**Who needs it**
- We sell to builders of handling machines, who bolt this product into their own pick-and-place units and add their own motor, switches and guard.
- They want a short, fast axis that arrives ready to fit.

**Product**
- A belt-driven linear axis with 270 mm of working stroke, sold without a motor.
- 400 a year.

**Performance**
- Thrust 400 N at speeds up to 2.5 m/s; motor torque up to 9 N m.
- Payload 10 kg, its centre within 50 mm of the tool face.
- Returns to a position within 0.1 mm.
- Survives a homing run into either end at 0.3 m/s with full payload and full motor torque.
- Customers can shorten the travel. Their tool plates may overhang the moving part.

**Size and surroundings**
- At most 670 mm long, 170 mm deep and 120 mm high without the motor.
- At most 7 kg, because it often rides on another axis.
- Indoors, dry, 5 to 40 °C.

**Must fit**
- Motor: IEC 60072 flange 75, with 60 mm pilot, four M5 on a 75 mm circle and a 14 x 30 mm shaft.
- Drive side away from the motor: four M5 on an 80 mm circle, as on our other axes.
- Machine frame: M6 nuts for 6 mm T-slots, in pairs 30 mm apart, from behind or below.
- Tools: M6 with 10 H7 centring recesses on a 15 mm grid.
- Switches and shock absorbers: M12x1.

**Cost and making**
- €550 to make, bought parts included.
- We are a milling and turning shop. New tooling comes from outside, at €15,000 at most for the whole product.
- One fitter builds each unit alone, with hand tools and an arbor press.

# The design

**What the belt has to carry**

Reaching 2.5 m/s and stopping again within 270 mm takes at least 2.5²/0.27 = 23 m/s². With 10 kg of payload and about 0.8 kg of carriage that is 250 N, so 400 N leaves room for friction and rotating parts.

I choose a 16 mm wide AT5 belt on a 22-tooth pulley: 110 mm a turn and a pitch radius of 17.5 mm. Full speed is then 1,364 rpm, and 9 N m gives 514 N. Half the pulley's teeth are engaged; at 56 N a tooth, eleven hold 616 N. That tooth load falls with speed, so it needs a test at 2.5 m/s. First the belt maker's value at 1,364 rpm must be shown to exceed the 36 N a tooth that 400 N asks for.

Each run gets 514 N of pretension. The pull on either wheel is at most three times that, 1,542 N before any warming, and it sizes the shaft, idler, housing and tensioner.

**Putting the belt inside the beam**

A belt loop on top of the beam would stack 37.5 mm of pulley rim on a 74 mm beam and a 16 mm foot: 127.5 mm, over the 120 mm limit. So both runs lie in one open trench in the beam, behind the rail. The motor stands across the travel and stays fixed to the beam, so the stroke moves no motor cable.

A solid beam of 58 x 74 x 526 mm would weigh 6.1 kg in aluminium and use up the 7 kg. A hollow 6063-T6 extrusion solves this, and its die forms the T-slots too. Only the seats, recesses and holes are machined.

**A closed belt, and how it gets in**

An open belt is easier to thread, but each clamped end must hold its run's full tension, up to about 960 N. That takes 18 teeth an end, or 180 mm of clamp under a 104 mm carriage. In an endless belt the cords carry the pretension past the clamp, which takes only the thrust. Eleven teeth in a 52.7 mm plate are enough.

The price is access. The trench is open from above, and the drive housing has a room 56 mm high where the loop opens wide enough to pass a 42 mm bearing. Changing the belt means taking out the drive.

**Guiding the carriage**

One size 15 rail carries two short blocks, 63 mm apart. The belt pulls 36 mm behind the rail's mid-height, and the payload's inertia acts up to 75 mm in front. At 514 N the two moments make about 54 N m, or 0.86 kN a block. The belt also pulls 31.5 mm above the rail's centreline, which adds 0.26 kN sideways. With the tool face upright, the payload's weight twists each block by 3.7 N m, worth about 0.5 kN on a 15 mm rail. With the weight itself, 0.05 kN a block, that is about 1.7 kN, against a rating of 6.7 kN. A single block would take the same moment over a steel body of 25.7 mm and tilt more.

The 6061-T6 carriage has eighteen tool threads. Most holes of the two inner rows lie over the blocks, so tool screws in these rows may reach only 9 mm below the face.

**Holding the drive against the pull**

Two 6004 bearings sit either side of the pulley in one through bore. The C45 shaft, bearings, spacers and pulley are clamped as one 52 mm stack.

The housing's foot lies under the beam. Screwing it to the beam's end instead would need threads near the top too, where the channel walls are only 6.5 mm thick. A ledge on the foot meets the beam's end and takes the push. The pull acts 52 mm above the ledge, so it tips the housing with 80 N m. Four M6 foot screws at about 3.75 kN each, 18 and 53 mm from the beam's end, resist with 530 N m. A thrust bar in the upper slot stiffens the joint.

The 80 mm screw circle sets the bearing cover's height of 70 mm. A jaw coupling rated at 17 N m joins the motor inside the flange.

**Keeping the belt tight and free of play**

The standard tooth gap has 0.2 mm of play, twice the allowed error. The pulley therefore gets gaps as narrow as the belt's teeth, and the clamp's gaps are narrower still at the floor.

The idler runs on two 6000 bearings in a fork. An M6 screw through a steel bridge draws the fork out, and an M5 locks it to the beam.

With the carriage at the drive end, the short run loses up to 445 N of its 514 N. Cooling by 15 K shrinks the aluminium beam about 0.08 mm more than the steel cords, out of roughly 1 mm of stretch, which costs another 40 N. That leaves 29 N, too little to rely on while the stretch is an estimate. The sum has to be repeated with the belt's measured stiffness, and the pretension raised if the run goes slack. Warming by 20 K adds about 55 N to each run and lifts the greatest pull on a wheel to about 1,650 N.

**Ending the travel**

The stops stand 404 mm apart: 270 mm of stroke, 5 mm of overrun at each end, the 104 mm carriage and two 10 mm buffers. They clamp to the slots and can move in 30 mm steps to shorten the travel. Low screw heads stay 1.4 mm behind the tool face, so an overhanging plate passes.

The homing hit brings 0.5 J of motion plus the motor's push. I estimate 1.4 mm of buffer travel at 1.7 kN. Stopping from 2.5 m/s is the controller's task.

**Making 400 a year**

The beam's die and a small mould for the polyamide end cap are the only new tooling. A cast housing would need a third tool and the same boring, so it is milled from a block, as are the carriage, flange, fork and stops. This asks for inside corners that a cutter can reach: the belt's room is 66 mm deep with 8.5 mm radii. Pulleys are sawn from toothed bar, which saves cutting teeth one piece at a time. Round parts are turned. Guide, belt, bearings, coupling and buffers are bought.

**Building and servicing it**

Slot nuts, thrust bar, rail, blocks and carriage go on first. On the bench the fitter clamps the bracket to the belt, puts the loop into the housing, pushes the shaft through it and adds the idler and fork. The whole drive is lowered into the trench, pushed against the beam's end and bolted down. Bracket, tensioner, stops and cap follow. With the carriage at the far end, the free upper run, 421 mm long, should sound at about 117 Hz.

The coupling's screws are reached through two holes under the flange. Switch leads run from fixed stops or the holder by the drive.

**Check against the brief**

- Stroke 270 mm: met, with 280 mm between buffers.
- Thrust 400 N at 2.5 m/s: 9 N m gives 514 N; the belt's teeth at full speed are to be tested.
- Payload 10 kg: met for a payload centred on the carriage, about 1.7 kN a block against 6.7 kN.
- Return within 0.1 mm: to be tested.
- Homing hit at 0.3 m/s: to be tested.
- Shorter travel and overhanging plates: met.
- Size: met, 609 x 152 x 105 mm.
- Mass 7 kg: met; the pieces add up to between 6.2 and 6.4 kg.
- Motor, 80 mm circle, frame, tool and M12x1 interfaces: met. The four M5 threads on the 80 mm circle also hold the bearing cover. A frame below the beam must end short of the drive's foot, which stands 16 mm lower, and at the drive end an M12x1 device has 49 mm of room behind the stop.
- 5 to 40 °C: not shown yet. Belt tension at 5 °C is to be tested, and shaft, idler, housing and tensioner are to be worked out for 1,650 N at 40 °C.
- €550 and €15,000: not costed; machining times and quotes for bought parts and tooling are needed before release. The extrusion, toothed bar and milled housing serve them.
- One fitter: to be tested on the first unit.

Customers must be told that the belt and idler lie open and need their guard, and that upright use needs a motor with a brake. One weak spot stays open: the stops have only 1 mm of metal outside their M12 threads. They must be made taller unless a stress sum for the 1.7 kN hit clears them.

design.py (build123d, millimetres) builds the pieces and their assembly, and ends with product, the parts list, where each made piece names the folder of its shop programs. Its other words: bodies: what moves as one, the first standing still; joins: how the copies of a body hold; joints: a tree, each at 0 in the pose drawn; flexible: thin and springy; stops: copies that meet at the end of a range; couples: gears, screws, belts and cables; order: each copy with the way it comes from, and how far; show: about six seconds of the product at work; stands: false if it is held, hung or bolted down; mounted: what a wall, door or bench holds; part_of: the larger machine; in_place: wound, tied or threaded where it sits; carries: the load of its use; yearly: how many are made in a year; spec: the ratings, loads, sizes and flows of such a product; tools: tool points with their payload; tolerances: datums, sizes and fits that matter, by piece. Part 1 of 2:

FILE: design.py
"""Belt-driven linear axis, size 6, 270 mm stroke, sold without a motor.

X runs along the travel from the face of the drive housing, Y into the beam from its rail face, Z up from the housing's sole.
"""
from math import copysign, cos, degrees, pi, radians, sin, tan

from build123d import *


# Screws and threads
PITCH = {2.5: 0.45, 3: 0.5, 4: 0.7, 5: 0.8, 6: 1, 12: 1, 14: 1}
CLEAR = {2.5: 2.9, 3: 3.4, 4: 4.5, 5: 5.5, 6: 6.6}
SOCKET = {3: 2.5, 4: 3, 5: 4, 6: 5}
SUNK_HEAD, SUNK_SOCKET = {3: 6.7, 4: 9}, {3: 2, 4: 2.5}  # ISO 10642
LOW_HEAD, LOW_SOCKET, LOW_DEPTH, LOW_THREAD = 4, 4, 3, 18  # DIN 7984 M6
WASHER = {5: (5.3, 10, 1), 6: (6.1, 9.9, 1.6)}
LEAD = 0.5  # lead-in of bores and spigots
SMALL_LEAD = 0.3
EDGE = 0.6  # broken edges of the blocks

# Beam: an extrusion, with Z from its underside and X from its drive end
BEAM_L, BEAM_D, BEAM_H, BEAM_R = 526, 58, 74, 1.5
BEAM_X, BEAM_Z = 4, 16
MID_Y = BEAM_D / 2
RAIL_UP = 40
GRID = 30
GRID_START, GRID_COUNT = 23, 17
RING_D, RING_SEAT = 10, 2  # seats 10 H7 for centring rings
SLOT_W, SLOT_LIP = 6.2, 3.5  # T-slot size 6
SLOT_ROOM, SLOT_DEPTH = 11, 9.5
SLOT_UP = (RAIL_UP - GRID / 2, RAIL_UP + GRID / 2)
SOLE_SLOTS = (MID_Y - GRID / 2, MID_Y + GRID / 2)  # slots of the underside; the back has the front's pair too
CHANNEL_WALL, CHANNEL_FLOOR = 6.5, 66.5
STRIP_LIP, STRIP_GROOVE = 1.5, 2  # grooves for a cover strip
TRENCH_W = 32
TRENCH_FLOOR, WEB_UNDER = 32, 25  # both runs lie in one open trench, so that the closed belt goes in from above
SKIN = 3
PORT_D, PORT_Y, PORT_Z = 5, 6.5, 14.5  # screw ports
DIE_R = 0.5
SEAT_DEPTH, SEAT_PLAY = 1, 0.5

# Ball rail size 15 and its two short, narrow runner blocks
RAIL_L, RAIL_W, RAIL_H, RAIL_PITCH, RAIL_HOLES = 420, 15, 16.2, 60, 7
RAIL_BORE, RAIL_FLOOR, PLUG_H = 7.4, 10.3, 1.5
RAIL_Z = BEAM_Z + RAIL_UP
RAIL_X = BEAM_X + BEAM_L / 2
BLOCK_W, BLOCK_TOP, BLOCK_H, BLOCK_L = 34, 24, 19.9, 25.7  # catalogue sizes
BLOCK_ACROSS, BLOCK_APART, BLOCK_THREAD = 26, 63, 6
RETURN_L, SCRAPER_T = 8.5, 1
SCRAPER_SCREWS = [(7.5, -12.5), (7.5, 12.5)]
SCRAPER_M, SCRAPER_SCREW_L, SCRAPER_THREAD = 2.5, 14, 6

# Endless belt AT5, 16 wide, on 22 teeth: 110 mm a turn. Its cords carry the pretension past the clamp, whose teeth take the thrust alone.
BELT_PITCH, BELT_W, TEETH = 5, 16, 22
BELT_BACK, TOOTH_H, TOOTH_TIP, FLANK = 1.5, 1.2, 2.5, 25
FEED = BELT_PITCH * TEETH
PITCH_R = FEED / (2 * pi)
LAND_R = 16.9
ROOT_R, BACK_R = LAND_R - TOOTH_H, LAND_R + BELT_BACK
PULLEY_X, PULLEY_Z, CENTRES = -40, 70, 492.5
IDLER_X = PULLEY_X + CENTRES
BELT_TEETH = round(2 * CENTRES / BELT_PITCH) + TEETH

# Drive housing, about the pulley's axis
HOUSING_R = 35
HOUSING_FACE = -PULLEY_X
FOOT_END, FOOT_TOP = 117, BEAM_Z - PULLEY_Z
LEDGE_X, LEDGE_TOP = HOUSING_FACE + BEAM_X, FOOT_TOP + 4  # the beam's end stops on this ledge, which takes the belt's pull
CORNER_TOP, CORNER_FOOT = -33, 31
WINDOW_W, WINDOW_H, WINDOW_R = 24, 64, 5.5
WINDOW_DEPTH = 20
LOOP_H, LOOP_R, LOOP_DEPTH = 56, 8.5, 66  # room in which the belt's loop opens wide enough to let the front bearing through
BOLT_CIRCLE = 80
DIAGONALS = [(cos(radians(a)), sin(radians(a))) for a in (45, 135, 225, 315)]
CORNERS = [(x * BOLT_CIRCLE / 2, z * BOLT_CIRCLE / 2) for x, z in DIAGONALS]
COVER_THREAD, COVER_DRILLED = 12, 14.5
FLANGE_CIRCLE, FLANGE_THREAD, FLANGE_DRILLED = 51, 8.5, 11
FLANGE_SCREWS = [(x * FLANGE_CIRCLE / 2, z * FLANGE_CIRCLE / 2) for x, z in DIAGONALS]
FOOT_SCREWS = [(x, y) for x in (62, 97) for y in SOLE_SLOTS]
FOOT_BORE, FOOT_SINK = 11, 8.5
FOOT_PINS = [(x, SOLE_SLOTS[1]) for x in (49.5, 110)]  # spring pins that line the foot up by the beam's slot
FOOT_PIN_D, FOOT_PIN_L, FOOT_PIN_UP, FOOT_PIN_WALL = 6, 16, 3, 1.2  # ISO 8752

# Bearing cover and motor flange
COVER_T, COVER_BORE, COVER_SINK = 20, 10, 5.2
COVER_ROOM = 12
SPIGOT_H, SPIGOT_BORE, SPIGOT_PLAY, END_PLAY = 3, 36, 0.04, 0.3
FLANGE_W, FLANGE_L = 68, 62
FLANGE_FLOOR, FLANGE_ROOM = 5, 59
PILOT_D, PILOT_L, MOTOR_CIRCLE = 60, 5, 75  # IEC 60072 flange 75, as on 70 mm servos and gearboxes: pilot 60 H7, four M5
MOTOR_SCREWS = [(x * MOTOR_CIRCLE / 2, z * MOTOR_CIRCLE / 2) for x, z in DIAGONALS]
MOTOR_THREAD, MOTOR_DRILLED = 10, 13
KEYHOLE_D = 10

# Drive shaft, from its shoulder
BIG_BEARING = (20, 42, 12)  # 6004, sealed
SHAFT_D, SEAT_D = BIG_BEARING[:2]
JOURNAL_D = SHAFT_D + 0.01  # k6 for both bearings and the pulley
STACK = BEAM_D - 2 * SPIGOT_H
SHAFT_L = STACK - 0.5  # short of the stack, so that the end washer clamps it
COLLAR_D, COLLAR_L, STUB_D, STUB_L = 25, 9, 16, 17  # the coupling ends 1 mm under the pilot's floor
SHAFT_THREAD, SHAFT_DRILLED = 14, 17
KEY_W, KEY_L, KEY_SUNK, KEYWAY_TO = 6, 16, 3.5, 12.8  # DIN 6885 A
PULLEY_W = 18
GROOVE_FLOOR = TOOTH_TIP  # AT5 with zero-backlash gaps, which the belt's teeth fill
RIM_D, RIM_T, RIM_BEVEL, RIM_HUB = 37.5, 1.5, 0.5, 26  # rims of idler and pulley
SPACER_L = (STACK - 2 * BIG_BEARING[2] - PULLEY_W) / 2
SLIP = 0.1  # play of spacers on their shafts
END_WASHER_T = 4

# Jaw coupling size 19, short type
HUB_D, HUB_L, HUB_GAP, SPIDER_T, CLAW_BORE = 40, 17, 16, 12, 23
SPIDER_BORE = 18  # lets a motor shaft of 14 x 30 reach in
MOTOR_SHAFT, HUB_SLIT, HUB_SCREW_X, HUB_SCREW_SEAT = 14, 1.5, 13.5, 5
HUB_Y = BEAM_D - SPIGOT_H + COLLAR_L
COUPLING_L = 2 * HUB_L + HUB_GAP
KEYHOLES = [(HUB_SCREW_X, HUB_Y + HUB_L / 2 - BEAM_D), (-HUB_SCREW_X, HUB_Y + COUPLING_L - HUB_L / 2 - BEAM_D)]

# Idler and its fork, about the idler's axis
SMALL_BEARING = (10, 26, 8)  # 6000, sealed, with clearance C3 for its tight seat
IDLER_W = PULLEY_W + 2 * RIM_T
IDLER_SHOULDER, IDLER_SEAT = 22, SMALL_BEARING[1] - 0.02  # seat N7
CLIP_D, CLIP_T, CLIP_GROOVE = 27.2, 1.2, 1.3  # DIN 472 26 x 1.2
FORK_W, FORK_GAP, FORK_EYE = TRENCH_W - 0.4, 23.1, 14
# The spacers are cups that go in through the fork's eyes and are screwed to the axle's ends; they clamp the inner rings
IDLER_SPACER_D, IDLER_SPACER_L, CUP_DEPTH = FORK_EYE - SPIGOT_PLAY, FORK_W / 2 - SMALL_BEARING[2] - 0.1, 4
AXLE_D, AXLE_L = SMALL_BEARING[0] - 0.01, 2 * (SMALL_BEARING[2] + CUP_DEPTH - END_PLAY)  # g6
AXLE_THREAD = 8
FORK_NOSE, FORK_THROAT, FORK_BACK, FORK_TAIL = -11, 19.5, 28.5, 64.5
FORK_TOP, FORK_SOLE = 14.5, BEAM_Z + TRENCH_FLOOR - PULLEY_Z
RECESS_Y, RECESS_R = 2, 3.5
RECESS_FLOOR = 5
LOCK_X, LOCK_Y, LOCK_SLOT = 46.5, -8.5, (44, 53)  # the fork goes 2.5 out to tension the belt and 6.5 in to free it
TENSION_THREAD, TENSION_DRILLED = 16, 19
BRIDGE_T, BRIDGE_W, BRIDGE_H, BRIDGE_R, BRIDGE_PLAY, BRIDGE_SINK = 10, 43.6, 18, 3.5, 0.2, 6.5
BRIDGE_NECK, BRIDGE_FOOT = BEAM_D - 2 * SLOT_DEPTH - 1, 4  # above its foot it lets slot nuts into the upper slots
BRIDGE_X = BEAM_X + BEAM_L - BRIDGE_T

# Carriage, from the middle of its tool face
CARRIAGE_X = 254
CARRIAGE_L, CARRIAGE_H, CARRIAGE_T, CARRIAGE_PLATE, CARRIAGE_EDGE = 104, 76, 30.5, 9, 0.8
FACE_Y = SEAT_DEPTH - BLOCK_TOP - CARRIAGE_PLATE
BLOCK_CHANNEL = (-BLOCK_W / 2 - 0.7, BLOCK_W / 2)  # the upper wall is the blocks' reference shoulder
TOOL_GRID, TOOL_SEAT, TOOL_THREAD, TOOL_DRILLED = 15, 2.5, 11.1, 12.7  # M6 with seats 10 H7 for centring rings
# Over the blocks, the two inner rows take screws that reach 9 below the face at most.
TOOL_HOLES = [(i * TOOL_GRID, k * TOOL_GRID) for k in (2, -2) for i in (-3, -2, -1, 1, 2, 3)] + [(i * TOOL_GRID, k * TOOL_GRID) for k in (1, -1) for i in (-1, 0, 1)]
BLOCK_SCREWS = [(i * BLOCK_APART / 2, k * BLOCK_ACROSS / 2) for i in (-1, 1) for k in (-1, 1)]
BLOCK_BORE, BLOCK_SINK = 7.5, 4.2
BUFFER_Y, BUFFER_UP = -10.5, 27
# The buffers take the motor's thrust with the payload at 0.3 m/s, in under 2 mm; from working speed the controller stops the axis.
BUFFER_D, BUFFER_L = 16, 10
BUFFER_DISC, BUFFER_STUD, BUFFER_CAP = 1.5, 8, 2  # the bonded steel cap bridges the thread in the stop
BUFFER_THREAD, BUFFER_DRILLED = 10, 13
STRIKER_M, STRIKER_THREAD, STRIKER_DRILLED = 14, 16, 20  # M14x1 for the bolt that works the user's switch or shock absorber in the stop
MARK_D, MARK_DEPTH, MARK_Y, MARK_UP = 3, 3, 7.5, 33.5  # locating holes in the ends
TOP_SCREWS = [(-37.5, 6.5), (37.5, 6.5)]
TOP_THREAD, TOP_DRILLED = 12.5, 15

# Belt bracket and clamp, from the carriage's top front edge
BRACKET_L, BRACKET_T, BRACKET_SET, ARM_W, ARM_R = 96, 5, 0.5, 60, 10
BRACKET_Z = RAIL_Z + CARRIAGE_H / 2
BELT_Y = MID_Y - FACE_Y
CLAMP_W, CLAMP_T = 30, 7
CLAMP_EAR, CLAMP_EAR_X = 3.6, 18.5  # the thin ends stay clear of the idler's rims even with the buffer's pad crushed flat
ARM_UNDER = -3  # clears the channel's wall
HEEL_L = 72  # the step that bears on the carriage's back ends where the arm's radii leave it 0.8 thick
BED_UNDER, BED_W = PULLEY_Z + BACK_R - BRACKET_Z, BELT_W + 0.4
PAD_UNDER = BED_UNDER - BELT_BACK + 0.2  # the clamp seats on the pads with the belt squeezed
CLAMP_SCREWS = [(i * 22, k * 10.5) for i in (-1, 1) for k in (-1, 1)]
CLAMP_TEETH = TEETH // 2  # as many bear as on the pulley: 11 x 56 N against 514 N at the greatest torque
CLAMP_GROOVES = [(i - CLAMP_TEETH / 2) * BELT_PITCH for i in range(CLAMP_TEETH + 1)]
CLAMP_FLOOR, CLAMP_DEPTH, CLAMP_FLANK = TOOTH_TIP - 0.2, 1.4, 30  # narrower than the belt's teeth, which they wedge without play
CLAMP_L = CLAMP_TEETH * BELT_PITCH - CLAMP_FLOOR
FIRST_TOOTH = (CARRIAGE_X + CLAMP_GROOVES[0] - PULLEY_X) % BELT_PITCH

# Stops, set on the grid of centring seats
STOP_T, STOP_H, STOP_D, STOP_CORNER, STOP_BLEND, STOP_NOTCH = 16, 68, 25, 11, 6, 16
STOP_X = [BEAM_X + GRID_START + i * GRID for i in (1, 15)]
STOP_M = 12  # M12x1 right through: the user's proximity switch or shock absorber is set from behind, opposite the carriage's M14x1
STOP_HOLES = [(BUFFER_Y, k * BUFFER_UP) for k in (-1, 1)]
STOP_SCREW_L = 35  # low heads, which stay 1.4 behind the tool face
STOP_THREADS = [(-20.5, k * 21.5) for k in (-1, 1)]
RING_L, RING_PLAY = 3.8, 0.01
NUT_L, NUT_W, NUT_T, NUT_NECK, NUT_RISE = 17, 10.6, 5, 6.1, 1.3  # slot nut size 6
STROKE = 270  # the working stroke leaves 5 mm of overrun before each buffer
TRAVEL = [STOP_X[0] + STOP_T / 2 + BUFFER_L + CARRIAGE_L / 2 - CARRIAGE_X, STOP_X[1] - STOP_T / 2 - BUFFER_L - CARRIAGE_L / 2 - CARRIAGE_X]

# Switch holder, thrust bar and end cap
HOLDER_L, HOLDER_H, HOLDER_T, HOLDER_X, HOLDER_PITCH = 28, 10, 9, 12.5, 20
HOLDER_THREAD = SLOT_ROOM - 2.5  # runs out into the underside's slot
THRUST_L, THRUST_SCREW, THRUST_NECK, THRUST_SET = 31, 25, 5.8, 0.3  # stiffens the housing against the belt's pull
CAP_T, CAP_R, CAP_EDGE, PEG_L, PEG_T, PEG_Y = 4, 1.5, 0.8, 9, 1.6, 1
CAP_WALL, CAP_RIM, CAP_DRAFT, CAP_ROOT = 2, 1.8, 1, 0.6
CAP_PIN_L, CAP_PIN_D, CAP_PIN_BORE = 7, 4.7, 2.4
CAP_GRIP, CAP_RIB_D, CAP_RIB_LEAD = 0.1, 1, 2  # ribs that keep the pins from rattling
HOOK_W, HOOK_T, HOOK_L, HOOK_DRAFT, HOOK_PLAY = 14, 1.6, 20.5, 0.5, 0.3  # the spring arm that holds the cap
BARB_W, BARB_H, BARB_AT, BARB_HOLD, BARB_LEAD = 4, 0.8, 16, 60, 25  # its ramps let go under a firm pull
CATCH_D, CATCH_BACK = 8, 19.2  # hole in the beam's web for the barb

FRONT, BACK, LEFT, RIGHT, UP, DOWN = (0, -1, 0), (0, 1, 0), (-1, 0, 0), (1, 0, 0), (0, 0, 1), (0, 0, -1)
HANGING = (Align.CENTER, Align.CENTER, Align.MAX)
STANDING = (Align.CENTER, Align.CENTER, Align.MIN)


def facing(way, point):
    """A place at the point whose Z looks the given way, and whose X is the product's where it can be."""
    return Plane(point, x_dir=BACK if way[0] else RIGHT, z_dir=way).location


def on_face(way, points):
    return Locations(*[facing(way, p) for p in points])


def profile(corners, plane=Plane.XY):
    """A sketch through corners (u, v) or (u, v, radius)."""
    with BuildSketch(plane) as sketch:
        with BuildLine():
            Polyline([c[:2] for c in corners], close=True)
        make_face()
        for radius in {c[2] for c in corners if len(c) > 2}:
            spots = [Vector(c[:2]) for c in corners if c[2:] == (radius,)]
            fillet([v for v in sketch.vertices() if any((Vector(v) - s).length < 1e-6 for s in spots)], radius)
    return sketch.sketch


def oblong(u0, u1, v0, v1, cut=0):
    """Corners of a rectangle, chamfered by cut."""
    if not cut:
        return [(u0, v0), (u1, v0), (u1, v1), (u0, v1)]
    return [(u0 + cut, v0), (u1 - cut, v0), (u1, v0 + cut), (u1, v1 - cut), (u1 - cut, v1), (u0 + cut, v1), (u0, v1 - cut), (u0, v0 + cut)]


def mouthed(floor, mouth, v0, v1):
    """Corners of a channel between v0 and v1, with a lead-in at its mouth."""
    neck = mouth - copysign(LEAD, mouth - floor)
    return [(floor, v0), (neck, v0), (mouth, v0 - LEAD), (mouth, v1 + LEAD), (neck, v1), (floor, v1)]


def bore(d, depth, lead=0):
    Cylinder(d / 2, depth, align=HANGING, mode=Mode.SUBTRACT)
    if lead:
        Cone(d / 2, d / 2 + lead, lead, align=HANGING, mode=Mode.SUBTRACT)


def tapped(m, thread, drilled=0):
    bore(m, thread)
    if drilled:
        bore(m - PITCH[m], drilled)


def countersunk(m, depth):
    bore(CLEAR[m], depth, (SUNK_HEAD[m] - CLEAR[m]) / 2)


def turned(corners):
    """Revolves corners (radius, z) about Z."""
    revolve(profile(corners, Plane.XZ), Axis.Z)


def sleeve(inside, outside, length, lead=0):
    """Corners of a ring that stands on z = 0."""
    return oblong(inside / 2, outside / 2, 0, length, lead)


def t_slot(middle):
    """Corners (along the face, into the beam) of a T-slot."""
    half = [(SLOT_W / 2, 0), (SLOT_W / 2, SLOT_LIP), (SLOT_ROOM / 2, SLOT_LIP), (SLOT_ROOM / 2, SLOT_DEPTH)]
    return [(middle - a, d) for a, d in half] + [(middle + a, d) for a, d in half[::-1]]


WALL_Y = (BEAM_D - TRENCH_W) / 2
STRIP_TOP = BEAM_H - STRIP_LIP
BEAM_HALF = [
    *[(y, z, DIE_R) for y, z in t_slot(SOLE_SLOTS[0])[::-1]],
    (0, 0, BEAM_R),
    *[(y, z, DIE_R) for up in SLOT_UP for z, y in t_slot(up)],
    (0, BEAM_H, BEAM_R),
    *[(y, z, DIE_R) for y, z in [
        (CHANNEL_WALL, BEAM_H), (CHANNEL_WALL, STRIP_TOP), (CHANNEL_WALL - STRIP_GROOVE, STRIP_TOP),
        (CHANNEL_WALL - STRIP_GROOVE, STRIP_TOP - STRIP_GROOVE), (CHANNEL_WALL, STRIP_TOP - STRIP_GROOVE),
        (CHANNEL_WALL, CHANNEL_FLOOR), (WALL_Y, CHANNEL_FLOOR), (WALL_Y, TRENCH_FLOOR)]],
]
BEAM_OUTLINE = BEAM_HALF + [(BEAM_D - y, z, r) for y, z, r in BEAM_HALF[::-1]]
LAND = GRID / 2 - SLOT_ROOM / 2 - SKIN  # half the room between two slots
BEAM_VOIDS = [[(y, z, DIE_R) for y, z in void] for void in (
    oblong(BEAM_D - WALL_Y + SKIN, BEAM_D - SKIN, RAIL_UP - LAND, RAIL_UP + LAND),
    [(WALL_Y, SLOT_DEPTH + SKIN), (MID_Y - LAND, SLOT_DEPTH + SKIN), (MID_Y - LAND, SKIN), (MID_Y + LAND, SKIN), (MID_Y + LAND, SLOT_DEPTH + SKIN),
     (BEAM_D - WALL_Y, SLOT_DEPTH + SKIN), (BEAM_D - WALL_Y, WEB_UNDER), (WALL_Y, WEB_UNDER)])]
PORTS = [(PORT_Y, PORT_Z), (BEAM_D - PORT_Y, PORT_Z)]
GRID_X = [GRID_START + i * GRID for i in range(GRID_COUNT)]
RING_SEATS = [(x, z) for z in SLOT_UP for x in GRID_X]
RAIL_THREADS = GRID_X[::RAIL_PITCH // GRID]
HOLDER_AT = (HOLDER_X - BEAM_X, HOLDER_H / 2)
LOCK_AT = (IDLER_X + LOCK_X - BEAM_X, MID_Y + LOCK_Y)
CATCH_AT = (BEAM_L - CATCH_BACK, MID_Y)
BRIDGE_FLOOR = PULLEY_Z - BRIDGE_H / 2 - BEAM_Z


def open_pocket(x, width, radius):
    """Corners of a pocket that runs from x out of the beam's far end."""
    y0, y1 = MID_Y - width / 2, MID_Y + width / 2
    return [(x, y0, radius), (BEAM_L + width / 4, y0), (BEAM_L + width / 4, y1), (x, y1, radius)]


BRIDGE_SEAT = open_pocket(BRIDGE_X - BEAM_X, BRIDGE_W + 2 * BRIDGE_PLAY, BRIDGE_R)


def make_beam():
    with BuildPart() as beam:
        extrude(profile(BEAM_OUTLINE, Plane.YZ), BEAM_L, dir=RIGHT)
        for void in BEAM_VOIDS:
            extrude(profile(void, Plane.YZ), BEAM_L, dir=RIGHT, mode=Mode.SUBTRACT)
        with on_face(LEFT, [(0, y, z) for y, z in PORTS]):
            bore(PORT_D, BEAM_L)
        # rail seat: its lower flank is the reference shoulder
        seat = oblong(0, SEAT_DEPTH, RAIL_UP - RAIL_W / 2, RAIL_UP + RAIL_W / 2 + SEAT_PLAY)
        extrude(profile(seat, Plane.YZ), BEAM_L, dir=RIGHT, mode=Mode.SUBTRACT)
        with on_face(FRONT, [(x, 0, RAIL_UP) for x in RAIL_THREADS]):
            tapped(4, WALL_Y)
        with on_face(FRONT, [(x, 0, z) for x, z in RING_SEATS]):
            bore(RING_D, RING_SEAT)
        with on_face(FRONT, [(HOLDER_AT[0], 0, HOLDER_AT[1])]):
            tapped(4, HOLDER_THREAD + 1)
        extrude(profile(BRIDGE_SEAT, Plane.XY.offset(BRIDGE_FLOOR)), BEAM_H, dir=UP, mode=Mode.SUBTRACT)
        with on_face(UP, [(*LOCK_AT, TRENCH_FLOOR)]):
            tapped(5, TRENCH_FLOOR - WEB_UNDER)
        with on_face(UP, [(*CATCH_AT, TRENCH_FLOOR)]):
            bore(CATCH_D, TRENCH_FLOOR - WEB_UNDER)
    return beam.part


HOUSING_OUTLINE = [
    (HOUSING_FACE, HOUSING_R - EDGE), (HOUSING_FACE - EDGE, HOUSING_R), (EDGE - HOUSING_R, HOUSING_R), (-HOUSING_R, HOUSING_R - EDGE),
    (-HOUSING_R, CORNER_TOP), (CORNER_FOOT, -PULLEY_Z), (FOOT_END - EDGE, -PULLEY_Z), (FOOT_END, EDGE - PULLEY_Z), (FOOT_END, FOOT_TOP)]
LEDGE = [(LEDGE_X, FOOT_TOP), (LEDGE_X, LEDGE_TOP), (HOUSING_FACE, LEDGE_TOP)]
WINDOW, LOOP_ROOM = ([(*c, radius) for c in oblong(MID_Y - WINDOW_W / 2, MID_Y + WINDOW_W / 2, -height / 2, height / 2)]
                     for height, radius in ((WINDOW_H, WINDOW_R), (LOOP_H, LOOP_R)))


def make_drive_housing():
    with BuildPart() as housing:
        extrude(profile(HOUSING_OUTLINE + LEDGE, Plane.XZ), BEAM_D, dir=BACK)
        for way, y in ((FRONT, 0), (BACK, BEAM_D)):
            with on_face(way, [(0, y, 0)]):
                bore(SEAT_D, MID_Y, LEAD)  # both 6004 seats in one bore
        extrude(profile(WINDOW, Plane.YZ.offset(HOUSING_FACE)), WINDOW_DEPTH, dir=LEFT, mode=Mode.SUBTRACT)
        extrude(profile(LOOP_ROOM, Plane.YZ.offset(HOUSING_FACE)), LOOP_DEPTH, dir=LEFT, mode=Mode.SUBTRACT)
        with on_face(FRONT, [(x, 0, z) for x, z in CORNERS]):
            tapped(5, COVER_THREAD, COVER_DRILLED)
        with on_face(BACK, [(x, BEAM_D, z) for x, z in FLANGE_SCREWS]):
            tapped(4, FLANGE_THREAD, FLANGE_DRILLED)
        with on_face(DOWN, [(x, y, -PULLEY_Z) for x, y in FOOT_SCREWS]):
            bore(CLEAR[6], BEAM_Z)
            bore(FOOT_BORE, FOOT_SINK)
        with on_face(DOWN, [(x, y, -PULLEY_Z) for x, y in FOOT_PINS]):
            bore(FOOT_PIN_D, BEAM_Z, LEAD)
    return housing.part


SPIGOT_R, SPIGOT_L = (SEAT_D - SPIGOT_PLAY) / 2, SPIGOT_H - END_PLAY / 2


def spigot(way):
    """The ring that centres a cover in the housing's bore and locates a bearing's outer ring."""
    with on_face(way, [(0, 0, 0)]):
        Cylinder(SPIGOT_R, SPIGOT_L - LEAD, align=STANDING)
        with Locations((0, 0, SPIGOT_L - LEAD)):
            Cone(SPIGOT_R, SPIGOT_R - LEAD, LEAD, align=STANDING)


COVER_OUTLINE = oblong(-HOUSING_R, HOUSING_FACE, -HOUSING_R, HOUSING_R, EDGE)


def make_bearing_cover():
    with BuildPart() as cover:
        extrude(profile(COVER_OUTLINE, Plane.XZ), COVER_T, dir=FRONT)
        for end in (0, -1):
            chamfer(cover.faces().sort_by(Axis.Y)[end].edges(), EDGE)
        spigot(BACK)
        with on_face(BACK, [(0, SPIGOT_L, 0)]):
            bore(SPIGOT_BORE, SPIGOT_L + COVER_ROOM)
        with on_face(FRONT, [(x, -COVER_T, z) for x, z in CORNERS]):
            bore(CLEAR[5], COVER_T)
            bore(COVER_BORE, COVER_SINK)
    return cover.part


FLANGE_OUTLINE = oblong(-FLANGE_W / 2, FLANGE_W / 2, -FLANGE_W / 2, FLANGE_W / 2, EDGE)


def make_motor_flange():
    with BuildPart() as flange:
        extrude(profile(FLANGE_OUTLINE, Plane.XZ), FLANGE_L, dir=BACK)
        for end in (0, -1):
            chamfer(flange.faces().sort_by(Axis.Y)[end].edges(), EDGE)
        spigot(FRONT)
        with on_face(BACK, [(0, FLANGE_L, 0)]):
            bore(SPIGOT_BORE, FLANGE_L + SPIGOT_L)
            bore(FLANGE_ROOM, FLANGE_L - FLANGE_FLOOR)
            bore(PILOT_D, PILOT_L, LEAD)
        with on_face(BACK, [(x, FLANGE_L, z) for x, z in MOTOR_SCREWS]):
            tapped(5, MOTOR_THREAD, MOTOR_DRILLED)
        with on_face(FRONT, [(x, 0, z) for x, z in FLANGE_SCREWS]):
            bore(CLEAR[4], FLANGE_FLOOR)
        with on_face(DOWN, [(x, y, -FLANGE_W / 2) for x, y in KEYHOLES]):
            bore(KEYHOLE_D, FLANGE_W / 2)  # for the key of the coupling's screws
    return flange.part


SHOULDER_R = 0.4
SHAFT_FRONT = [(JOURNAL_D / 2 - LEAD, SHAFT_L), (JOURNAL_D / 2, SHAFT_L - LEAD), (JOURNAL_D / 2, 0, SHOULDER_R), (COLLAR_D / 2, 0)]
SHAFT_BACK = [(COLLAR_D / 2, -COLLAR_L), (STUB_D / 2, -COLLAR_L, SHOULDER_R), (STUB_D / 2, LEAD - COLLAR_L - STUB_L), (STUB_D / 2 - LEAD, -COLLAR_L - STUB_L)]


def make_drive_shaft():
    with BuildPart() as shaft:
        turned([(0, SHAFT_L), *SHAFT_FRONT, *SHAFT_BACK, (0, -COLLAR_L - STUB_L)])
        with on_face(UP, [(0, 0, SHAFT_L)]):
            tapped(6, SHAFT_THREAD, SHAFT_DRILLED)
        with BuildSketch(Plane.YZ.offset(SHAFT_D / 2 - KEY_SUNK)):
            with Locations((0, STACK / 2)):
                SlotOverall(KEY_L, KEY_W, rotation=90)
        extrude(amount=KEY_W, mode=Mode.SUBTRACT)
    return shaft.part


def pulley_teeth():
    """Corners of the AT5 toothed bar, with a groove on +Y."""
    mouth = GROOVE_FLOOR / 2 + TOOTH_H * tan(radians(FLANK))
    rim = (LAND_R ** 2 - mouth ** 2) ** 0.5
    groove = [(mouth, rim), (GROOVE_FLOOR / 2, ROOT_R), (-GROOVE_FLOOR / 2, ROOT_R), (-mouth, rim)]
    turns = [2 * pi * i / TEETH for i in range(TEETH)]
    return [(u * cos(a) - v * sin(a), u * sin(a) + v * cos(a)) for a in turns for u, v in groove]


def make_drive_pulley():
    with BuildPart() as pulley:
        extrude(profile(pulley_teeth()), PULLEY_W, dir=UP)
        for way, z in ((DOWN, 0), (UP, PULLEY_W)):
            with on_face(way, [(0, 0, z)]):
                bore(SHAFT_D, PULLEY_W / 2, LEAD)
        extrude(profile(oblong(0, KEYWAY_TO, -KEY_W / 2, KEY_W / 2)), PULLEY_W, dir=UP, mode=Mode.SUBTRACT)
    return pulley.part


def make_pulley_flange():
    inside = (SHAFT_D + SLIP) / 2
    with BuildPart() as flange:
        turned([(inside + LEAD, 0), (LAND_R, 0), (RIM_D / 2, RIM_BEVEL), (RIM_D / 2, RIM_T), (RIM_HUB / 2, RIM_T, SHOULDER_R),
                (RIM_HUB / 2, SPACER_L), (inside + LEAD, SPACER_L), (inside, SPACER_L - LEAD), (inside, LEAD)])
    return flange.part


def make_end_washer():
    with BuildPart() as washer:
        turned([(CLEAR[6] / 2, 0), (RIM_HUB / 2, 0), (RIM_HUB / 2, END_WASHER_T - LEAD), (RIM_HUB / 2 - LEAD, END_WASHER_T), (CLEAR[6] / 2, END_WASHER_T)])
    return washer.part


def make_idler():
    half, seat, pair = IDLER_W / 2, IDLER_SEAT / 2, SMALL_BEARING[2]
    rim = [(RIM_D / 2, half), (RIM_D / 2, PULLEY_W / 2), (ROOT_R, PULLEY_W / 2)]
    with BuildPart() as idler:
        turned([*rim, *[(r, -z) for r, z in rim[::-1]], (IDLER_SHOULDER / 2, -half), (IDLER_SHOULDER / 2, -pair), (seat, -pair), (seat, pair),
                (CLIP_D / 2, pair), (CLIP_D / 2, pair + CLIP_GROOVE), (seat, pair + CLIP_GROOVE), (seat, half - LEAD), (seat + LEAD, half)])
    return idler.part


def make_idler_axle():
    with BuildPart() as axle:
        Cylinder(AXLE_D / 2, AXLE_L)
        chamfer(axle.edges().filter_by(GeomType.CIRCLE), LEAD)
        for way in (DOWN, UP):
            with on_face(way, [(0, 0, way[2] * AXLE_L / 2)]):
                tapped(4, AXLE_THREAD, AXLE_L / 2)
    return axle.part


def make_idler_spacer():
    with BuildPart() as spacer:
        Cylinder(IDLER_SPACER_D / 2, IDLER_SPACER_L, align=STANDING)
        chamfer(spacer.edges().filter_by(GeomType.CIRCLE), SMALL_LEAD)
        with on_face(DOWN, [(0, 0, 0)]):
            bore(SMALL_BEARING[0], CUP_DEPTH, SMALL_LEAD)
        with on_face(UP, [(0, 0, IDLER_SPACER_L)]):
            countersunk(4, IDLER_SPACER_L)
    return spacer.part


FORK_OUTLINE = oblong(FORK_NOSE, FORK_TAIL, -FORK_W / 2, FORK_W / 2)
FORK_RECESS = [(FORK_BACK, RECESS_Y, RECESS_R), (FORK_BACK, -FORK_W), (FORK_TAIL + FORK_W / 2, -FORK_W), (FORK_TAIL + FORK_W / 2, RECESS_Y)]


def make_idler_fork():
    with BuildPart() as fork:
        extrude(profile(FORK_OUTLINE, Plane.XY.offset(FORK_SOLE)), FORK_TOP - FORK_SOLE, dir=UP)
        chamfer(fork.faces().sort_by(Axis.Z)[0].edges(), EDGE)
        extrude(profile(mouthed(FORK_THROAT, FORK_NOSE, -FORK_GAP / 2, FORK_GAP / 2), Plane.XY.offset(FORK_SOLE)), FORK_TOP - FORK_SOLE, dir=UP, mode=Mode.SUBTRACT)
        extrude(profile(FORK_RECESS, Plane.XY.offset(RECESS_FLOOR)), FORK_TOP, dir=UP, mode=Mode.SUBTRACT)
        with BuildSketch(Plane.XY.offset(RECESS_FLOOR)):
            with Locations((sum(LOCK_SLOT) / 2, LOCK_Y)):
                SlotCenterToCenter(LOCK_SLOT[1] - LOCK_SLOT[0], CLEAR[5])
        extrude(amount=FORK_SOLE - RECESS_FLOOR, mode=Mode.SUBTRACT)
        with on_face(FRONT, [(0, -FORK_W / 2, 0)]):
            bore(FORK_EYE, FORK_W, LEAD)
        with on_face(RIGHT, [(FORK_TAIL, 0, 0)]):
            tapped(6, TENSION_THREAD, TENSION_DRILLED)
    return fork.part


BRIDGE_OUTLINE = [(0, -BRIDGE_W / 2, BRIDGE_R), (BRIDGE_T, -BRIDGE_W / 2), (BRIDGE_T, BRIDGE_W / 2), (0, BRIDGE_W / 2, BRIDGE_R)]


def make_tension_bridge():
    with BuildPart() as bridge:
        extrude(profile(BRIDGE_OUTLINE), BRIDGE_H / 2, both=True)
        for k in (-1, 1):
            notch = oblong(k * BRIDGE_NECK / 2, k * BRIDGE_W, BRIDGE_FOOT - BRIDGE_H / 2, BRIDGE_H / 2)
            extrude(profile(notch, Plane.YZ), BRIDGE_T, dir=RIGHT, mode=Mode.SUBTRACT)
        with on_face(RIGHT, [(BRIDGE_T, 0, 0)]):
            bore(CLEAR[6], BRIDGE_T)
            bore(FOOT_BORE, BRIDGE_SINK)
    return bridge.part


CARRIAGE_OUTLINE = oblong(-CARRIAGE_L / 2, CARRIAGE_L / 2, -CARRIAGE_H / 2, CARRIAGE_H / 2, CARRIAGE_EDGE)


def make_carriage():
    with BuildPart() as carriage:
        extrude(profile(CARRIAGE_OUTLINE, Plane.XZ), CARRIAGE_T, dir=BACK)
        for end in (0, -1):
            chamfer(carriage.faces().sort_by(Axis.Y)[end].edges(), CARRIAGE_EDGE)
        channel = mouthed(CARRIAGE_PLATE, CARRIAGE_T, *BLOCK_CHANNEL)
        extrude(profile(channel, Plane.YZ), CARRIAGE_L / 2, both=True, mode=Mode.SUBTRACT)
        with on_face(FRONT, [(x, 0, z) for x, z in TOOL_HOLES]):
            bore(RING_D, TOOL_SEAT, SMALL_LEAD)
            tapped(6, TOOL_THREAD, TOOL_DRILLED)
        with on_face(FRONT, [(x, 0, z) for x, z in BLOCK_SCREWS]):
            bore(CLEAR[4], CARRIAGE_PLATE)
            bore(BLOCK_BORE, BLOCK_SINK)
        for way in (LEFT, RIGHT):
            x, z = way[0] * CARRIAGE_L / 2, way[0] * BUFFER_UP  # the left end is the right one turned round
            with on_face(way, [(x, BUFFER_Y - FACE_Y, z)]):
                tapped(5, BUFFER_THREAD, BUFFER_DRILLED)
            with on_face(way, [(x, BUFFER_Y - FACE_Y, -z)]):
                tapped(STRIKER_M, STRIKER_THREAD, STRIKER_DRILLED)
            with on_face(way, [(x, MARK_Y, k * MARK_UP) for k in (-1, 1)]):
                bore(MARK_D, MARK_DEPTH)
        with on_face(UP, [(x, y, CARRIAGE_H / 2) for x, y in TOP_SCREWS]):
            tapped(5, TOP_THREAD, TOP_DRILLED)
    return carriage.part


ARM_END, PAD_START = BELT_Y + CLAMP_W / 2, BELT_Y - CLAMP_W / 2
BRACKET_HALF = [(BRACKET_L / 2, BRACKET_SET), (BRACKET_L / 2, CARRIAGE_T), (ARM_W / 2, CARRIAGE_T, ARM_R), (ARM_W / 2, ARM_END)]
BRACKET_OUTLINE = BRACKET_HALF + [(-c[0], *c[1:]) for c in BRACKET_HALF[::-1]]
BRACKET_STEPS = [(0, CARRIAGE_T, 0), (CARRIAGE_T, PAD_START, ARM_UNDER), (BELT_Y - BED_W / 2, BELT_Y + BED_W / 2, BED_UNDER)]


def make_belt_bracket():
    with BuildPart() as bracket:
        extrude(profile(BRACKET_OUTLINE, Plane.XY.offset(PAD_UNDER)), BRACKET_T - PAD_UNDER, dir=UP)
        chamfer(bracket.faces().sort_by(Axis.Z)[-1].edges(), EDGE)
        for y0, y1, z in BRACKET_STEPS:  # seat on the carriage, room for the channel's wall, bed of the belt
            extrude(profile(oblong(y0, y1, PAD_UNDER, z), Plane.YZ), BRACKET_L / 2, both=True, mode=Mode.SUBTRACT)
        for k in (-1, 1):
            extrude(profile(oblong(k * HEEL_L / 2, k * BRACKET_L / 2, PAD_UNDER, 0), Plane.XZ), PAD_START, dir=BACK, mode=Mode.SUBTRACT)
        with on_face(UP, [(x, y, BRACKET_T) for x, y in TOP_SCREWS]):
            bore(CLEAR[5], BRACKET_T)
        with on_face(UP, [(x, BELT_Y + y, BRACKET_T) for x, y in CLAMP_SCREWS]):
            tapped(3, BRACKET_T - PAD_UNDER)
    return bracket.part


CLAMP_OUTLINE = oblong(-CLAMP_L / 2, CLAMP_L / 2, -CLAMP_W / 2, CLAMP_W / 2)
CLAMP_HALF = [(CLAMP_L / 2, 0), (CLAMP_L / 2, EDGE - CLAMP_EAR), (CLAMP_L / 2 - EDGE, -CLAMP_EAR), (CLAMP_EAR_X, -CLAMP_EAR), (CLAMP_EAR_X + CLAMP_EAR - CLAMP_T, -CLAMP_T)]
CLAMP_MOUTH = CLAMP_FLOOR + 2 * CLAMP_DEPTH * tan(radians(CLAMP_FLANK))


def make_belt_clamp():
    with BuildPart() as clamp:
        extrude(profile(CLAMP_HALF + [(-x, z) for x, z in CLAMP_HALF[::-1]], Plane.XZ), CLAMP_W / 2, both=True)
        with BuildSketch(Plane.XZ):
            with Locations(*[(x, 0) for x in CLAMP_GROOVES]):
                Polygon((-CLAMP_MOUTH / 2, 0), (-CLAMP_FLOOR / 2, -CLAMP_DEPTH), (CLAMP_FLOOR / 2, -CLAMP_DEPTH), (CLAMP_MOUTH / 2, 0), align=None)
        extrude(amount=CLAMP_W / 2, both=True, mode=Mode.SUBTRACT)
        with on_face(DOWN, [(x, y, -CLAMP_EAR) for x, y in CLAMP_SCREWS]):
            countersunk(3, CLAMP_EAR)
    return clamp.part


STOP_HALF = [(0, STOP_H / 2), (STOP_CORNER - STOP_D, STOP_H / 2, STOP_BLEND), (-STOP_D, STOP_H / 2 - STOP_CORNER, STOP_BLEND)]
STOP_OUTLINE = STOP_HALF + [(c[0], -c[1], *c[2:]) for c in STOP_HALF[::-1]]


def make_stop():
    with BuildPart() as stop:
        extrude(profile(STOP_OUTLINE, Plane.YZ), STOP_T / 2, both=True)
        for end in (0, -1):
            chamfer(stop.faces().sort_by(Axis.X)[end].edges(), EDGE)
        extrude(profile(oblong(-STOP_NOTCH, 0, -STOP_NOTCH / 2, STOP_NOTCH / 2), Plane.YZ), STOP_T / 2, both=True, mode=Mode.SUBTRACT)
        with on_face(RIGHT, [(STOP_T / 2, y, z) for y, z in STOP_HOLES]):
            tapped(STOP_M, STOP_T)
        with on_face(RIGHT, [(STOP_T / 2, y, z) for y, z in STOP_THREADS]):
            tapped(4, STOP_T)
        with on_face(BACK, [(0, 0, k * GRID / 2) for k in (-1, 1)]):
            bore(CLEAR[6], STOP_D)
            bore(RING_D, RING_SEAT, SMALL_LEAD)
    return stop.part


HOLDER_OUTLINE = oblong(-HOLDER_L / 2, HOLDER_L / 2, -HOLDER_H / 2, HOLDER_H / 2)
HOLDER_THREADS = [(k * HOLDER_PITCH / 2, 0) for k in (-1, 1)]


def make_switch_holder():
    with BuildPart() as holder:
        extrude(profile(HOLDER_OUTLINE, Plane.XZ), HOLDER_T, dir=FRONT)
        with on_face(FRONT, [(0, -HOLDER_T, 0)]):
            bore(CLEAR[4], HOLDER_T)
            bore(BLOCK_BORE, BLOCK_SINK)
        with on_face(FRONT, [(x, -HOLDER_T, z) for x, z in HOLDER_THREADS]):
            tapped(4, HOLDER_T)
    return holder.part


THRUST_HEAD = oblong(0, THRUST_L, -NUT_W / 2, NUT_W / 2)
THRUST_TONGUE = oblong(BEAM_X, THRUST_L, -THRUST_NECK / 2, THRUST_NECK / 2)


def make_thrust_bar():
    with BuildPart() as bar:
        extrude(profile(THRUST_HEAD, Plane.XZ.offset(-SLOT_LIP)), NUT_T, dir=BACK)
        chamfer(bar.faces().sort_by(Axis.Y)[-1].edges(), LEAD)
        extrude(profile(THRUST_TONGUE, Plane.XZ.offset(-SLOT_LIP)), SLOT_LIP - THRUST_SET, dir=FRONT)
        with on_face(FRONT, [(THRUST_SCREW, 0, 0)]):
            tapped(4, SLOT_DEPTH)
    return bar.part


HOOK_MID, BARB_TOP = WEB_UNDER - HOOK_PLAY - HOOK_T / 2, WEB_UNDER + BARB_H
BARB_TIP = HOOK_MID + HOOK_T / 4
BARB_CREST = BARB_AT + BARB_H / tan(radians(BARB_HOLD))
BARB = [(HOOK_MID, (BARB_TOP - HOOK_MID) / tan(radians(BARB_HOLD)) - BARB_CREST), (BARB_TOP, -BARB_CREST),
        (BARB_TOP, (BARB_TOP - BARB_TIP) / tan(radians(BARB_LEAD)) - HOOK_L), (BARB_TIP, -HOOK_L), (HOOK_MID, -HOOK_L)]


def make_end_cap():
    """Z points away from the beam, X and Y are the section's."""
    floor, pin = CAP_T - CAP_WALL, CAP_PIN_D / 2
    with BuildPart() as cap:
        with BuildSketch():
            with Locations((MID_Y, BEAM_H / 2)):
                RectangleRounded(BEAM_D, BEAM_H, CAP_R)
        extrude(amount=CAP_T, taper=CAP_DRAFT)
        fillet(cap.faces().sort_by(Axis.Z)[-1].edges(), CAP_EDGE)
        with BuildSketch():
            with Locations((MID_Y, BEAM_H / 2)):
                RectangleRounded(BEAM_D - 2 * CAP_RIM, BEAM_H - 2 * CAP_RIM, CAP_R)
        extrude(amount=floor, taper=CAP_DRAFT, mode=Mode.SUBTRACT)
        with Locations(*[(y, z, floor) for y, z in PORTS]):  # hollow pins that locate the cap in the screw ports
            Cylinder(pin, floor + CAP_PIN_L - LEAD, align=HANGING)
        with on_face(DOWN, [(y, z, LEAD - CAP_PIN_L) for y, z in PORTS]):
            Cone(pin, pin - SMALL_LEAD, LEAD, align=STANDING)
        with BuildSketch(Plane.XY.offset(floor)):
            with Locations((MID_Y, HOOK_MID)):
                RectangleRounded(HOOK_W, HOOK_T, SMALL_LEAD)
        extrude(amount=-floor - HOOK_L, taper=HOOK_DRAFT)
        fillet(cap.faces().filter_by(Plane.XY).filter_by_position(Axis.Z, floor, floor)[0].edges(), CAP_ROOT)
        for corners in (BARB, oblong(HOOK_MID, BARB_TOP, 0, floor)):  # the barb, and a rib in line with it that lets the core draw
            extrude(profile(corners, Plane.YZ.offset(MID_Y)), BARB_W / 2, both=True)
        rib = CAP_RIB_D / 2
        with Locations(*PORTS):
            with PolarLocations((PORT_D + CAP_GRIP) / 2 - rib, 3, start_angle=90):
                with Locations((0, 0, CAP_RIB_LEAD + LEAD - CAP_PIN_L)):
                    Cylinder(rib, floor + CAP_PIN_L - CAP_RIB_LEAD - LEAD, align=STANDING)
                    Cone(0, rib, CAP_RIB_LEAD, align=HANGING)
        with Locations(*[(y, z, floor) for y, z in PORTS]):
            Cone(CAP_PIN_BORE / 2, CAP_PIN_BORE / 2 - (floor + CAP_PIN_L) * tan(radians(CAP_DRAFT)), floor + CAP_PIN_L, align=HANGING, mode=Mode.SUBTRACT)
        with BuildSketch():  # tongues that carry the rim on into the upper slots
            with Locations(*[(y, SLOT_UP[1]) for y in (PEG_Y, BEAM_D - PEG_Y)]):
                Rectangle(PEG_T, SLOT_W - SLIP)
        extrude(amount=-PEG_L, taper=CAP_DRAFT)
    return cap.part


# Bought parts

def rail_section(play=0):
    """Corners (y, z) of the rail from its base, with a raceway above and below its head."""
    w, h = RAIL_W / 2 + play, RAIL_H + play
    half = [(0, w), (-4, w), (-6.2, w - 2.2), (-9.8 - play, w - 2.2, 2), (-12 - play, w), (0.8 - h, w), (-h, w - 0.8)]
    return half + [(c[0], -c[1], *c[2:]) for c in half[::-1]]


def rail_passage():
    """The rail's section with running play, from the top of a runner block."""
    return profile([(c[0] + BLOCK_TOP, *c[1:]) for c in rail_section(0.05)], Plane.YZ)


RAIL_SCREWS = [(i - (RAIL_HOLES - 1) / 2) * RAIL_PITCH for i in range(RAIL_HOLES)]


def make_rail():
    with BuildPart() as rail:
        extrude(profile(rail_section(), Plane.YZ), RAIL_L / 2, both=True)
        with on_face(FRONT, [(x, -RAIL_H, 0) for x in RAIL_SCREWS]):
            bore(CLEAR[4], RAIL_H)
            bore(RAIL_BORE, RAIL_H - RAIL_FLOOR)
    return rail.part


def make_rail_plug():
    with BuildPart() as plug:
        Cylinder(RAIL_BORE / 2, PLUG_H, align=HANGING)
    return plug.part


def make_runner_block():
    with BuildPart() as block:
        extrude(profile(oblong(0, BLOCK_H, -BLOCK_W / 2, BLOCK_W / 2, LEAD), Plane.YZ), BLOCK_L / 2, both=True)
        extrude(rail_passage(), BLOCK_L / 2, both=True, mode=Mode.SUBTRACT)
        with on_face(FRONT, [(0, 0, k * BLOCK_ACROSS / 2) for k in (-1, 1)]):
            tapped(4, BLOCK_THREAD)
        for way in (LEFT, RIGHT):
            with on_face(way, [(way[0] * BLOCK_L / 2, y, z) for y, z in SCRAPER_SCREWS]):
                tapped(SCRAPER_M, SCRAPER_THREAD)
    return block.part


def make_block_end_cap():
    """The plastic ball return with its end seal."""
    with BuildPart() as cap:
        extrude(profile(oblong(LEAD, BLOCK_H, LEAD - BLOCK_W / 2, BLOCK_W / 2 - LEAD, LEAD), Plane.YZ), RETURN_L, dir=RIGHT)
        extrude(rail_passage(), RETURN_L, dir=RIGHT, mode=Mode.SUBTRACT)
        with on_face(RIGHT, [(RETURN_L, y, z) for y, z in SCRAPER_SCREWS]):
            bore(CLEAR[SCRAPER_M], RETURN_L)
    return cap.part


def make_block_scraper():
    """The steel end plate with its grease plug."""
    with BuildPart() as scraper:
        extrude(profile([(*c, 1.5) for c in oblong(2, BLOCK_H - LEAD, 1 - BLOCK_W / 2, BLOCK_W / 2 - 1)], Plane.YZ), SCRAPER_T, dir=RIGHT)
        extrude(rail_passage(), SCRAPER_T, dir=RIGHT, mode=Mode.SUBTRACT)
        with on_face(RIGHT, [(SCRAPER_T, y, z) for y, z in SCRAPER_SCREWS]):
            bore(CLEAR[SCRAPER_M], SCRAPER_T)
        with on_face(RIGHT, [(SCRAPER_T, 4.8, 0)]):
            Cylinder(2.5, 1.5, align=STANDING)
        with on_face(RIGHT, [(SCRAPER_T + 1.5, 4.8, 0)]):
            bore(2, 1.5)
    return scraper.part


def on_belt(s, r):
    """The point (x, z) at s along the pitch line from the top of the drive pulley, r from the line of centres."""
    s %= BELT_TEETH * BELT_PITCH
    side = 1 if s < CENTRES + FEED / 2 else -1
    s %= CENTRES + FEED / 2
    a = max(s - CENTRES, 0) / PITCH_R
    return CENTRES / 2 + side * (min(s, CENTRES) - CENTRES / 2 + r * sin(a)), side * r * cos(a)


def make_belt():
    root = TOOTH_TIP / 2 + TOOTH_H * tan(radians(FLANK))
    tooth = [(-root, LAND_R), (-TOOTH_TIP / 2, ROOT_R), (TOOTH_TIP / 2, ROOT_R), (root, LAND_R)]
    with BuildPart() as belt:
        with BuildSketch(Plane.XZ):
            with Locations((CENTRES / 2, 0)):
                SlotCenterToCenter(CENTRES, 2 * BACK_R)
        extrude(amount=BELT_W / 2, both=True)
        inside = [on_belt(FIRST_TOOTH + i * BELT_PITCH + s, r) for i in range(BELT_TEETH) for s, r in tooth]
        extrude(profile(inside, Plane.XZ), BELT_W / 2, both=True, mode=Mode.SUBTRACT)
    return belt.part


def make_bearing_ring(sizes, outer):
    inside, outside, width = sizes
    track = inside + 0.32 * (outside - inside)
    with BuildPart() as ring:
        turned(sleeve(track + 0.6, outside, width, SMALL_LEAD) if outer else sleeve(inside, track, width, SHOULDER_R))
    return ring.part

def claws(angles, z, length, mode=Mode.ADD):
    with BuildSketch(Plane.XY.offset(z)) as sketch:
        with PolarLocations(0, len(angles), start_angle=angles[0]):
            Polygon((0, 0), (HUB_D, -HUB_D * tan(radians(15))), (HUB_D, HUB_D * tan(radians(15))), align=None)
        Circle(HUB_D / 2, mode=Mode.INTERSECT)
        Circle(CLAW_BORE / 2, mode=Mode.SUBTRACT)
    extrude(sketch.sketch, length, mode=mode)


def make_coupling_hub(shaft):
    with BuildPart() as hub:
        turned(sleeve(shaft, HUB_D, HUB_L, LEAD))
        claws((60, 180, 300), HUB_L - LEAD, (HUB_GAP + SPIDER_T) / 2 + LEAD)
        extrude(profile(oblong(0, HUB_D / 2, -HUB_SLIT / 2, HUB_SLIT / 2)), HUB_L, dir=UP, mode=Mode.SUBTRACT)
        with on_face(BACK, [(HUB_SCREW_X, HUB_D / 2, HUB_L / 2)]):
            bore(9, HUB_D / 2 - HUB_SCREW_SEAT)
            bore(CLEAR[5], HUB_D / 2)
            tapped(5, HUB_D)
    return hub.part


def make_coupling_spider():
    with BuildPart() as spider:
        turned(sleeve(SPIDER_BORE, HUB_D - 1, SPIDER_T))
        claws(range(0, 360, 60), 0, SPIDER_T, Mode.SUBTRACT)
    return spider.part


def make_buffer():
    with BuildPart() as buffer:
        turned(oblong(0, BUFFER_D / 2, BUFFER_DISC, BUFFER_L - BUFFER_CAP))
    return buffer.part


def make_buffer_cap():
    with BuildPart() as cap:
        turned([(0, BUFFER_L - BUFFER_CAP), (BUFFER_D / 2, BUFFER_L - BUFFER_CAP), (BUFFER_D / 2, BUFFER_L, LEAD), (0, BUFFER_L)])
    return cap.part


def make_buffer_stud():
    with BuildPart() as stud:
        Cylinder(BUFFER_D / 2, BUFFER_DISC, align=STANDING)
        Cylinder(2.5, BUFFER_STUD, align=HANGING)
    return stud.part


def hex_socket(across, z, depth):
    with BuildSketch(Plane.XY.offset(z)) as sketch:
        RegularPolygon(across / 2, 6, major_radius=False)
    extrude(sketch.sketch, -depth, mode=Mode.SUBTRACT)


def screw_tip(m, length):
    return [(0, -length), (m / 2 - m / 10, -length), (m / 2, m / 10 - length)]


def make_cap_screw(m, length, low=False):
    head = {4: 7, 5: 8.5, 6: 10}[m] / 2
    top, socket, depth = (LOW_HEAD, LOW_SOCKET, LOW_DEPTH) if low else (m, SOCKET[m], 0.55 * m)
    with BuildPart() as screw:
        turned([*screw_tip(m, length), (m / 2, 0), (head, 0), (head, top - m / 10), (head - m / 12, top), (0, top)])
        hex_socket(socket, top, depth)
    return screw.part


def make_scraper_screw():
    with BuildPart() as screw:
        turned([*screw_tip(SCRAPER_M, SCRAPER_SCREW_L), (SCRAPER_M / 2, 0), (SCRAPER_M, 0), (SCRAPER_M, 1.4, 1), (0, 1.4)])
        hex_socket(1.5, 1.4, 1)
    return screw.part


def make_countersunk_screw(m, length):
    with BuildPart() as screw:
        turned([*screw_tip(m, length), (m / 2, (m - SUNK_HEAD[m]) / 2), (SUNK_HEAD[m] / 2, 0), (0, 0)])
        hex_socket(SUNK_SOCKET[m], 0, 0.44 * m)
    return screw.part


def make_set_screw(m, length):
    with BuildPart() as screw:
        turned([*screw_tip(m, length), (m / 2, 0), (0, 0)])
        hex_socket(m / 2, 0, 3)
    return screw.part


def make_ring(inside, outside, length, lead=0):
    with BuildPart() as ring:
        turned(sleeve(inside, outside, length, lead))
    return ring.part


def make_spring_pin():
    """As fitted; free, it is 0.4 to 0.7 larger."""
    with BuildPart() as pin:
        turned(sleeve(FOOT_PIN_D - 2 * FOOT_PIN_WALL, FOOT_PIN_D, FOOT_PIN_L, LEAD))
        extrude(profile(oblong(0, FOOT_PIN_D, -0.2, 0.2)), FOOT_PIN_L, dir=UP, mode=Mode.SUBTRACT)
    return pin.part


def make_circlip():
    with BuildPart() as clip:
        turned(sleeve(IDLER_SHOULDER, CLIP_D, CLIP_T))
        extrude(profile(oblong(-3, 3, -CLIP_D, 0)), CLIP_T, dir=UP, mode=Mode.SUBTRACT)
    return clip.part


def make_key():
    with BuildPart() as key:
        with BuildSketch(Plane.YZ):
            SlotOverall(KEY_L, KEY_W, rotation=90)
        extrude(amount=KEY_W)
    return key.part


def make_slot_nut():
    with BuildPart() as nut:
        Box(NUT_L, NUT_W, NUT_T, align=HANGING)
        chamfer(nut.edges().filter_by(Axis.X), LEAD)
        Box(NUT_L, NUT_NECK, NUT_RISE, align=STANDING)
        with Locations((0, 0, NUT_RISE)):
            tapped(6, NUT_RISE + NUT_T)
    return nut.part


# Places
DRIVE = Location((PULLEY_X, 0, PULLEY_Z))
SHAFT = DRIVE * facing(FRONT, (0, BEAM_D - SPIGOT_H, 0)) * Rot(Z=-degrees(FIRST_TOOTH / PITCH_R))
PULLEY_AT = BIG_BEARING[2] + SPACER_L
AXIS_HUB = DRIVE * facing(BACK, (0, HUB_Y, 0))
MOTOR_HUB = AXIS_HUB * Pos(Z=COUPLING_L) * Rot(Y=180)
HUB_SCREW = facing(BACK, (HUB_SCREW_X, HUB_SCREW_SEAT, HUB_L / 2))
FORK = Location((IDLER_X, MID_Y, PULLEY_Z))
IDLER = FORK * facing(FRONT, (0, 0, 0))
CUPS = [IDLER * Rot(X=turn) * Pos(Z=SMALL_BEARING[2]) for turn in (180, 0)]
CARRIAGE = Location((CARRIAGE_X, FACE_Y, RAIL_Z))
BRACKET = Location((CARRIAGE_X, FACE_Y, BRACKET_Z))
CLAMP = BRACKET * Pos(0, BELT_Y, PAD_UNDER)
BLOCKS = [CARRIAGE * Pos(i * BLOCK_APART / 2, CARRIAGE_PLATE, 0) for i in (-1, 1)]
BLOCK_ENDS = [block * Rot(Y=turn) * Pos(X=BLOCK_L / 2) for block in BLOCKS for turn in (180, 0)]
BUFFERS = [facing(way, (CARRIAGE_X + way[0] * CARRIAGE_L / 2, BUFFER_Y, RAIL_Z + way[0] * BUFFER_UP)) for way in (LEFT, RIGHT)]
STOP_SEATS = [facing(FRONT, (x, 0, BEAM_Z + z)) for x in STOP_X for z in SLOT_UP]
FOOT_SEATS = [facing(DOWN, (PULLEY_X + x, y, BEAM_Z)) for x, y in FOOT_SCREWS]
RAIL_SEATS = [facing(FRONT, (RAIL_X + x, SEAT_DEPTH, RAIL_Z)) for x in RAIL_SCREWS]
THRUST = Location((0, 0, BEAM_Z + SLOT_UP[1]))
LOCK = FORK * Pos(LOCK_X, LOCK_Y, RECESS_FLOOR)
HOLDER = Location((HOLDER_X, 0, BEAM_Z + HOLDER_H / 2))

if __name__ == "__main__":
    m4_short, m5_short, m6_short = make_cap_screw(4, 10), make_cap_screw(5, 16), make_cap_screw(6, 16)
    stop, pulley_flange, idler_spacer, slot_nut = make_stop(), make_pulley_flange(), make_idler_spacer(), make_slot_nut()
    big_inner, big_outer = make_bearing_ring(BIG_BEARING, False), make_bearing_ring(BIG_BEARING, True)
    small_inner, small_outer = make_bearing_ring(SMALL_BEARING, False), make_bearing_ring(SMALL_BEARING, True)
    big_places = [SHAFT * Pos(Z=z) for z in (0, STACK - BIG_BEARING[2])]
    small_places = [IDLER * Pos(Z=z) for z in (-SMALL_BEARING[2], 0)]
    assembly = Compound(children=[
        Location((BEAM_X, 0, BEAM_Z)) * make_beam(),  # Beam-1
        Location((RAIL_X, SEAT_DEPTH, RAIL_Z)) * make_rail(),  # Rail-1
        *[place * Pos(Z=RAIL_FLOOR) * make_cap_screw(4, 20) for place in RAIL_SEATS],  # Rail screw
        *[place * Pos(Z=RAIL_H) * make_rail_plug() for place in RAIL_SEATS],  # Rail plug
        *[Location((x, 0, RAIL_Z)) * stop for x in STOP_X],  # Stop
        *[place * Pos(Z=-RING_SEAT) * make_ring(CLEAR[6], RING_D - RING_PLAY, RING_L, SMALL_LEAD) for place in STOP_SEATS],  # Centring ring
        *[place * Pos(Z=STOP_D) * make_ring(*WASHER[6]) for place in STOP_SEATS],  # Stop washer
        *[place * Pos(Z=STOP_D + WASHER[6][2]) * make_cap_screw(6, STOP_SCREW_L, low=True) for place in STOP_SEATS],  # Stop screw
        *[place * Pos(Z=-SLOT_LIP) * slot_nut for place in STOP_SEATS + FOOT_SEATS],  # Slot nut
        HOLDER * make_switch_holder(),  # Switch holder-1
        HOLDER * facing(FRONT, (0, BLOCK_SINK - HOLDER_T, 0)) * make_cap_screw(4, 12),  # Holder screw-1
        THRUST * make_thrust_bar(),  # Thrust bar-1
        THRUST * facing(FRONT, (THRUST_SCREW, SLOT_DEPTH - 8, 0)) * make_set_screw(4, 8),  # Thrust set screw, thread lock-1
        facing(RIGHT, (BEAM_X + BEAM_L, 0, BEAM_Z)) * make_end_cap(),  # End cap-1
        DRIVE * make_drive_housing(),  # Drive housing-1
        *[place * Pos(Z=BEAM_Z - FOOT_SINK) * m6_short for place in FOOT_SEATS],  # Foot screw
        *[Location((PULLEY_X + x, y, BEAM_Z + FOOT_PIN_UP - FOOT_PIN_L)) * make_spring_pin() for x, y in FOOT_PINS],  # Foot pin
        DRIVE * make_bearing_cover(),  # Bearing cover-1
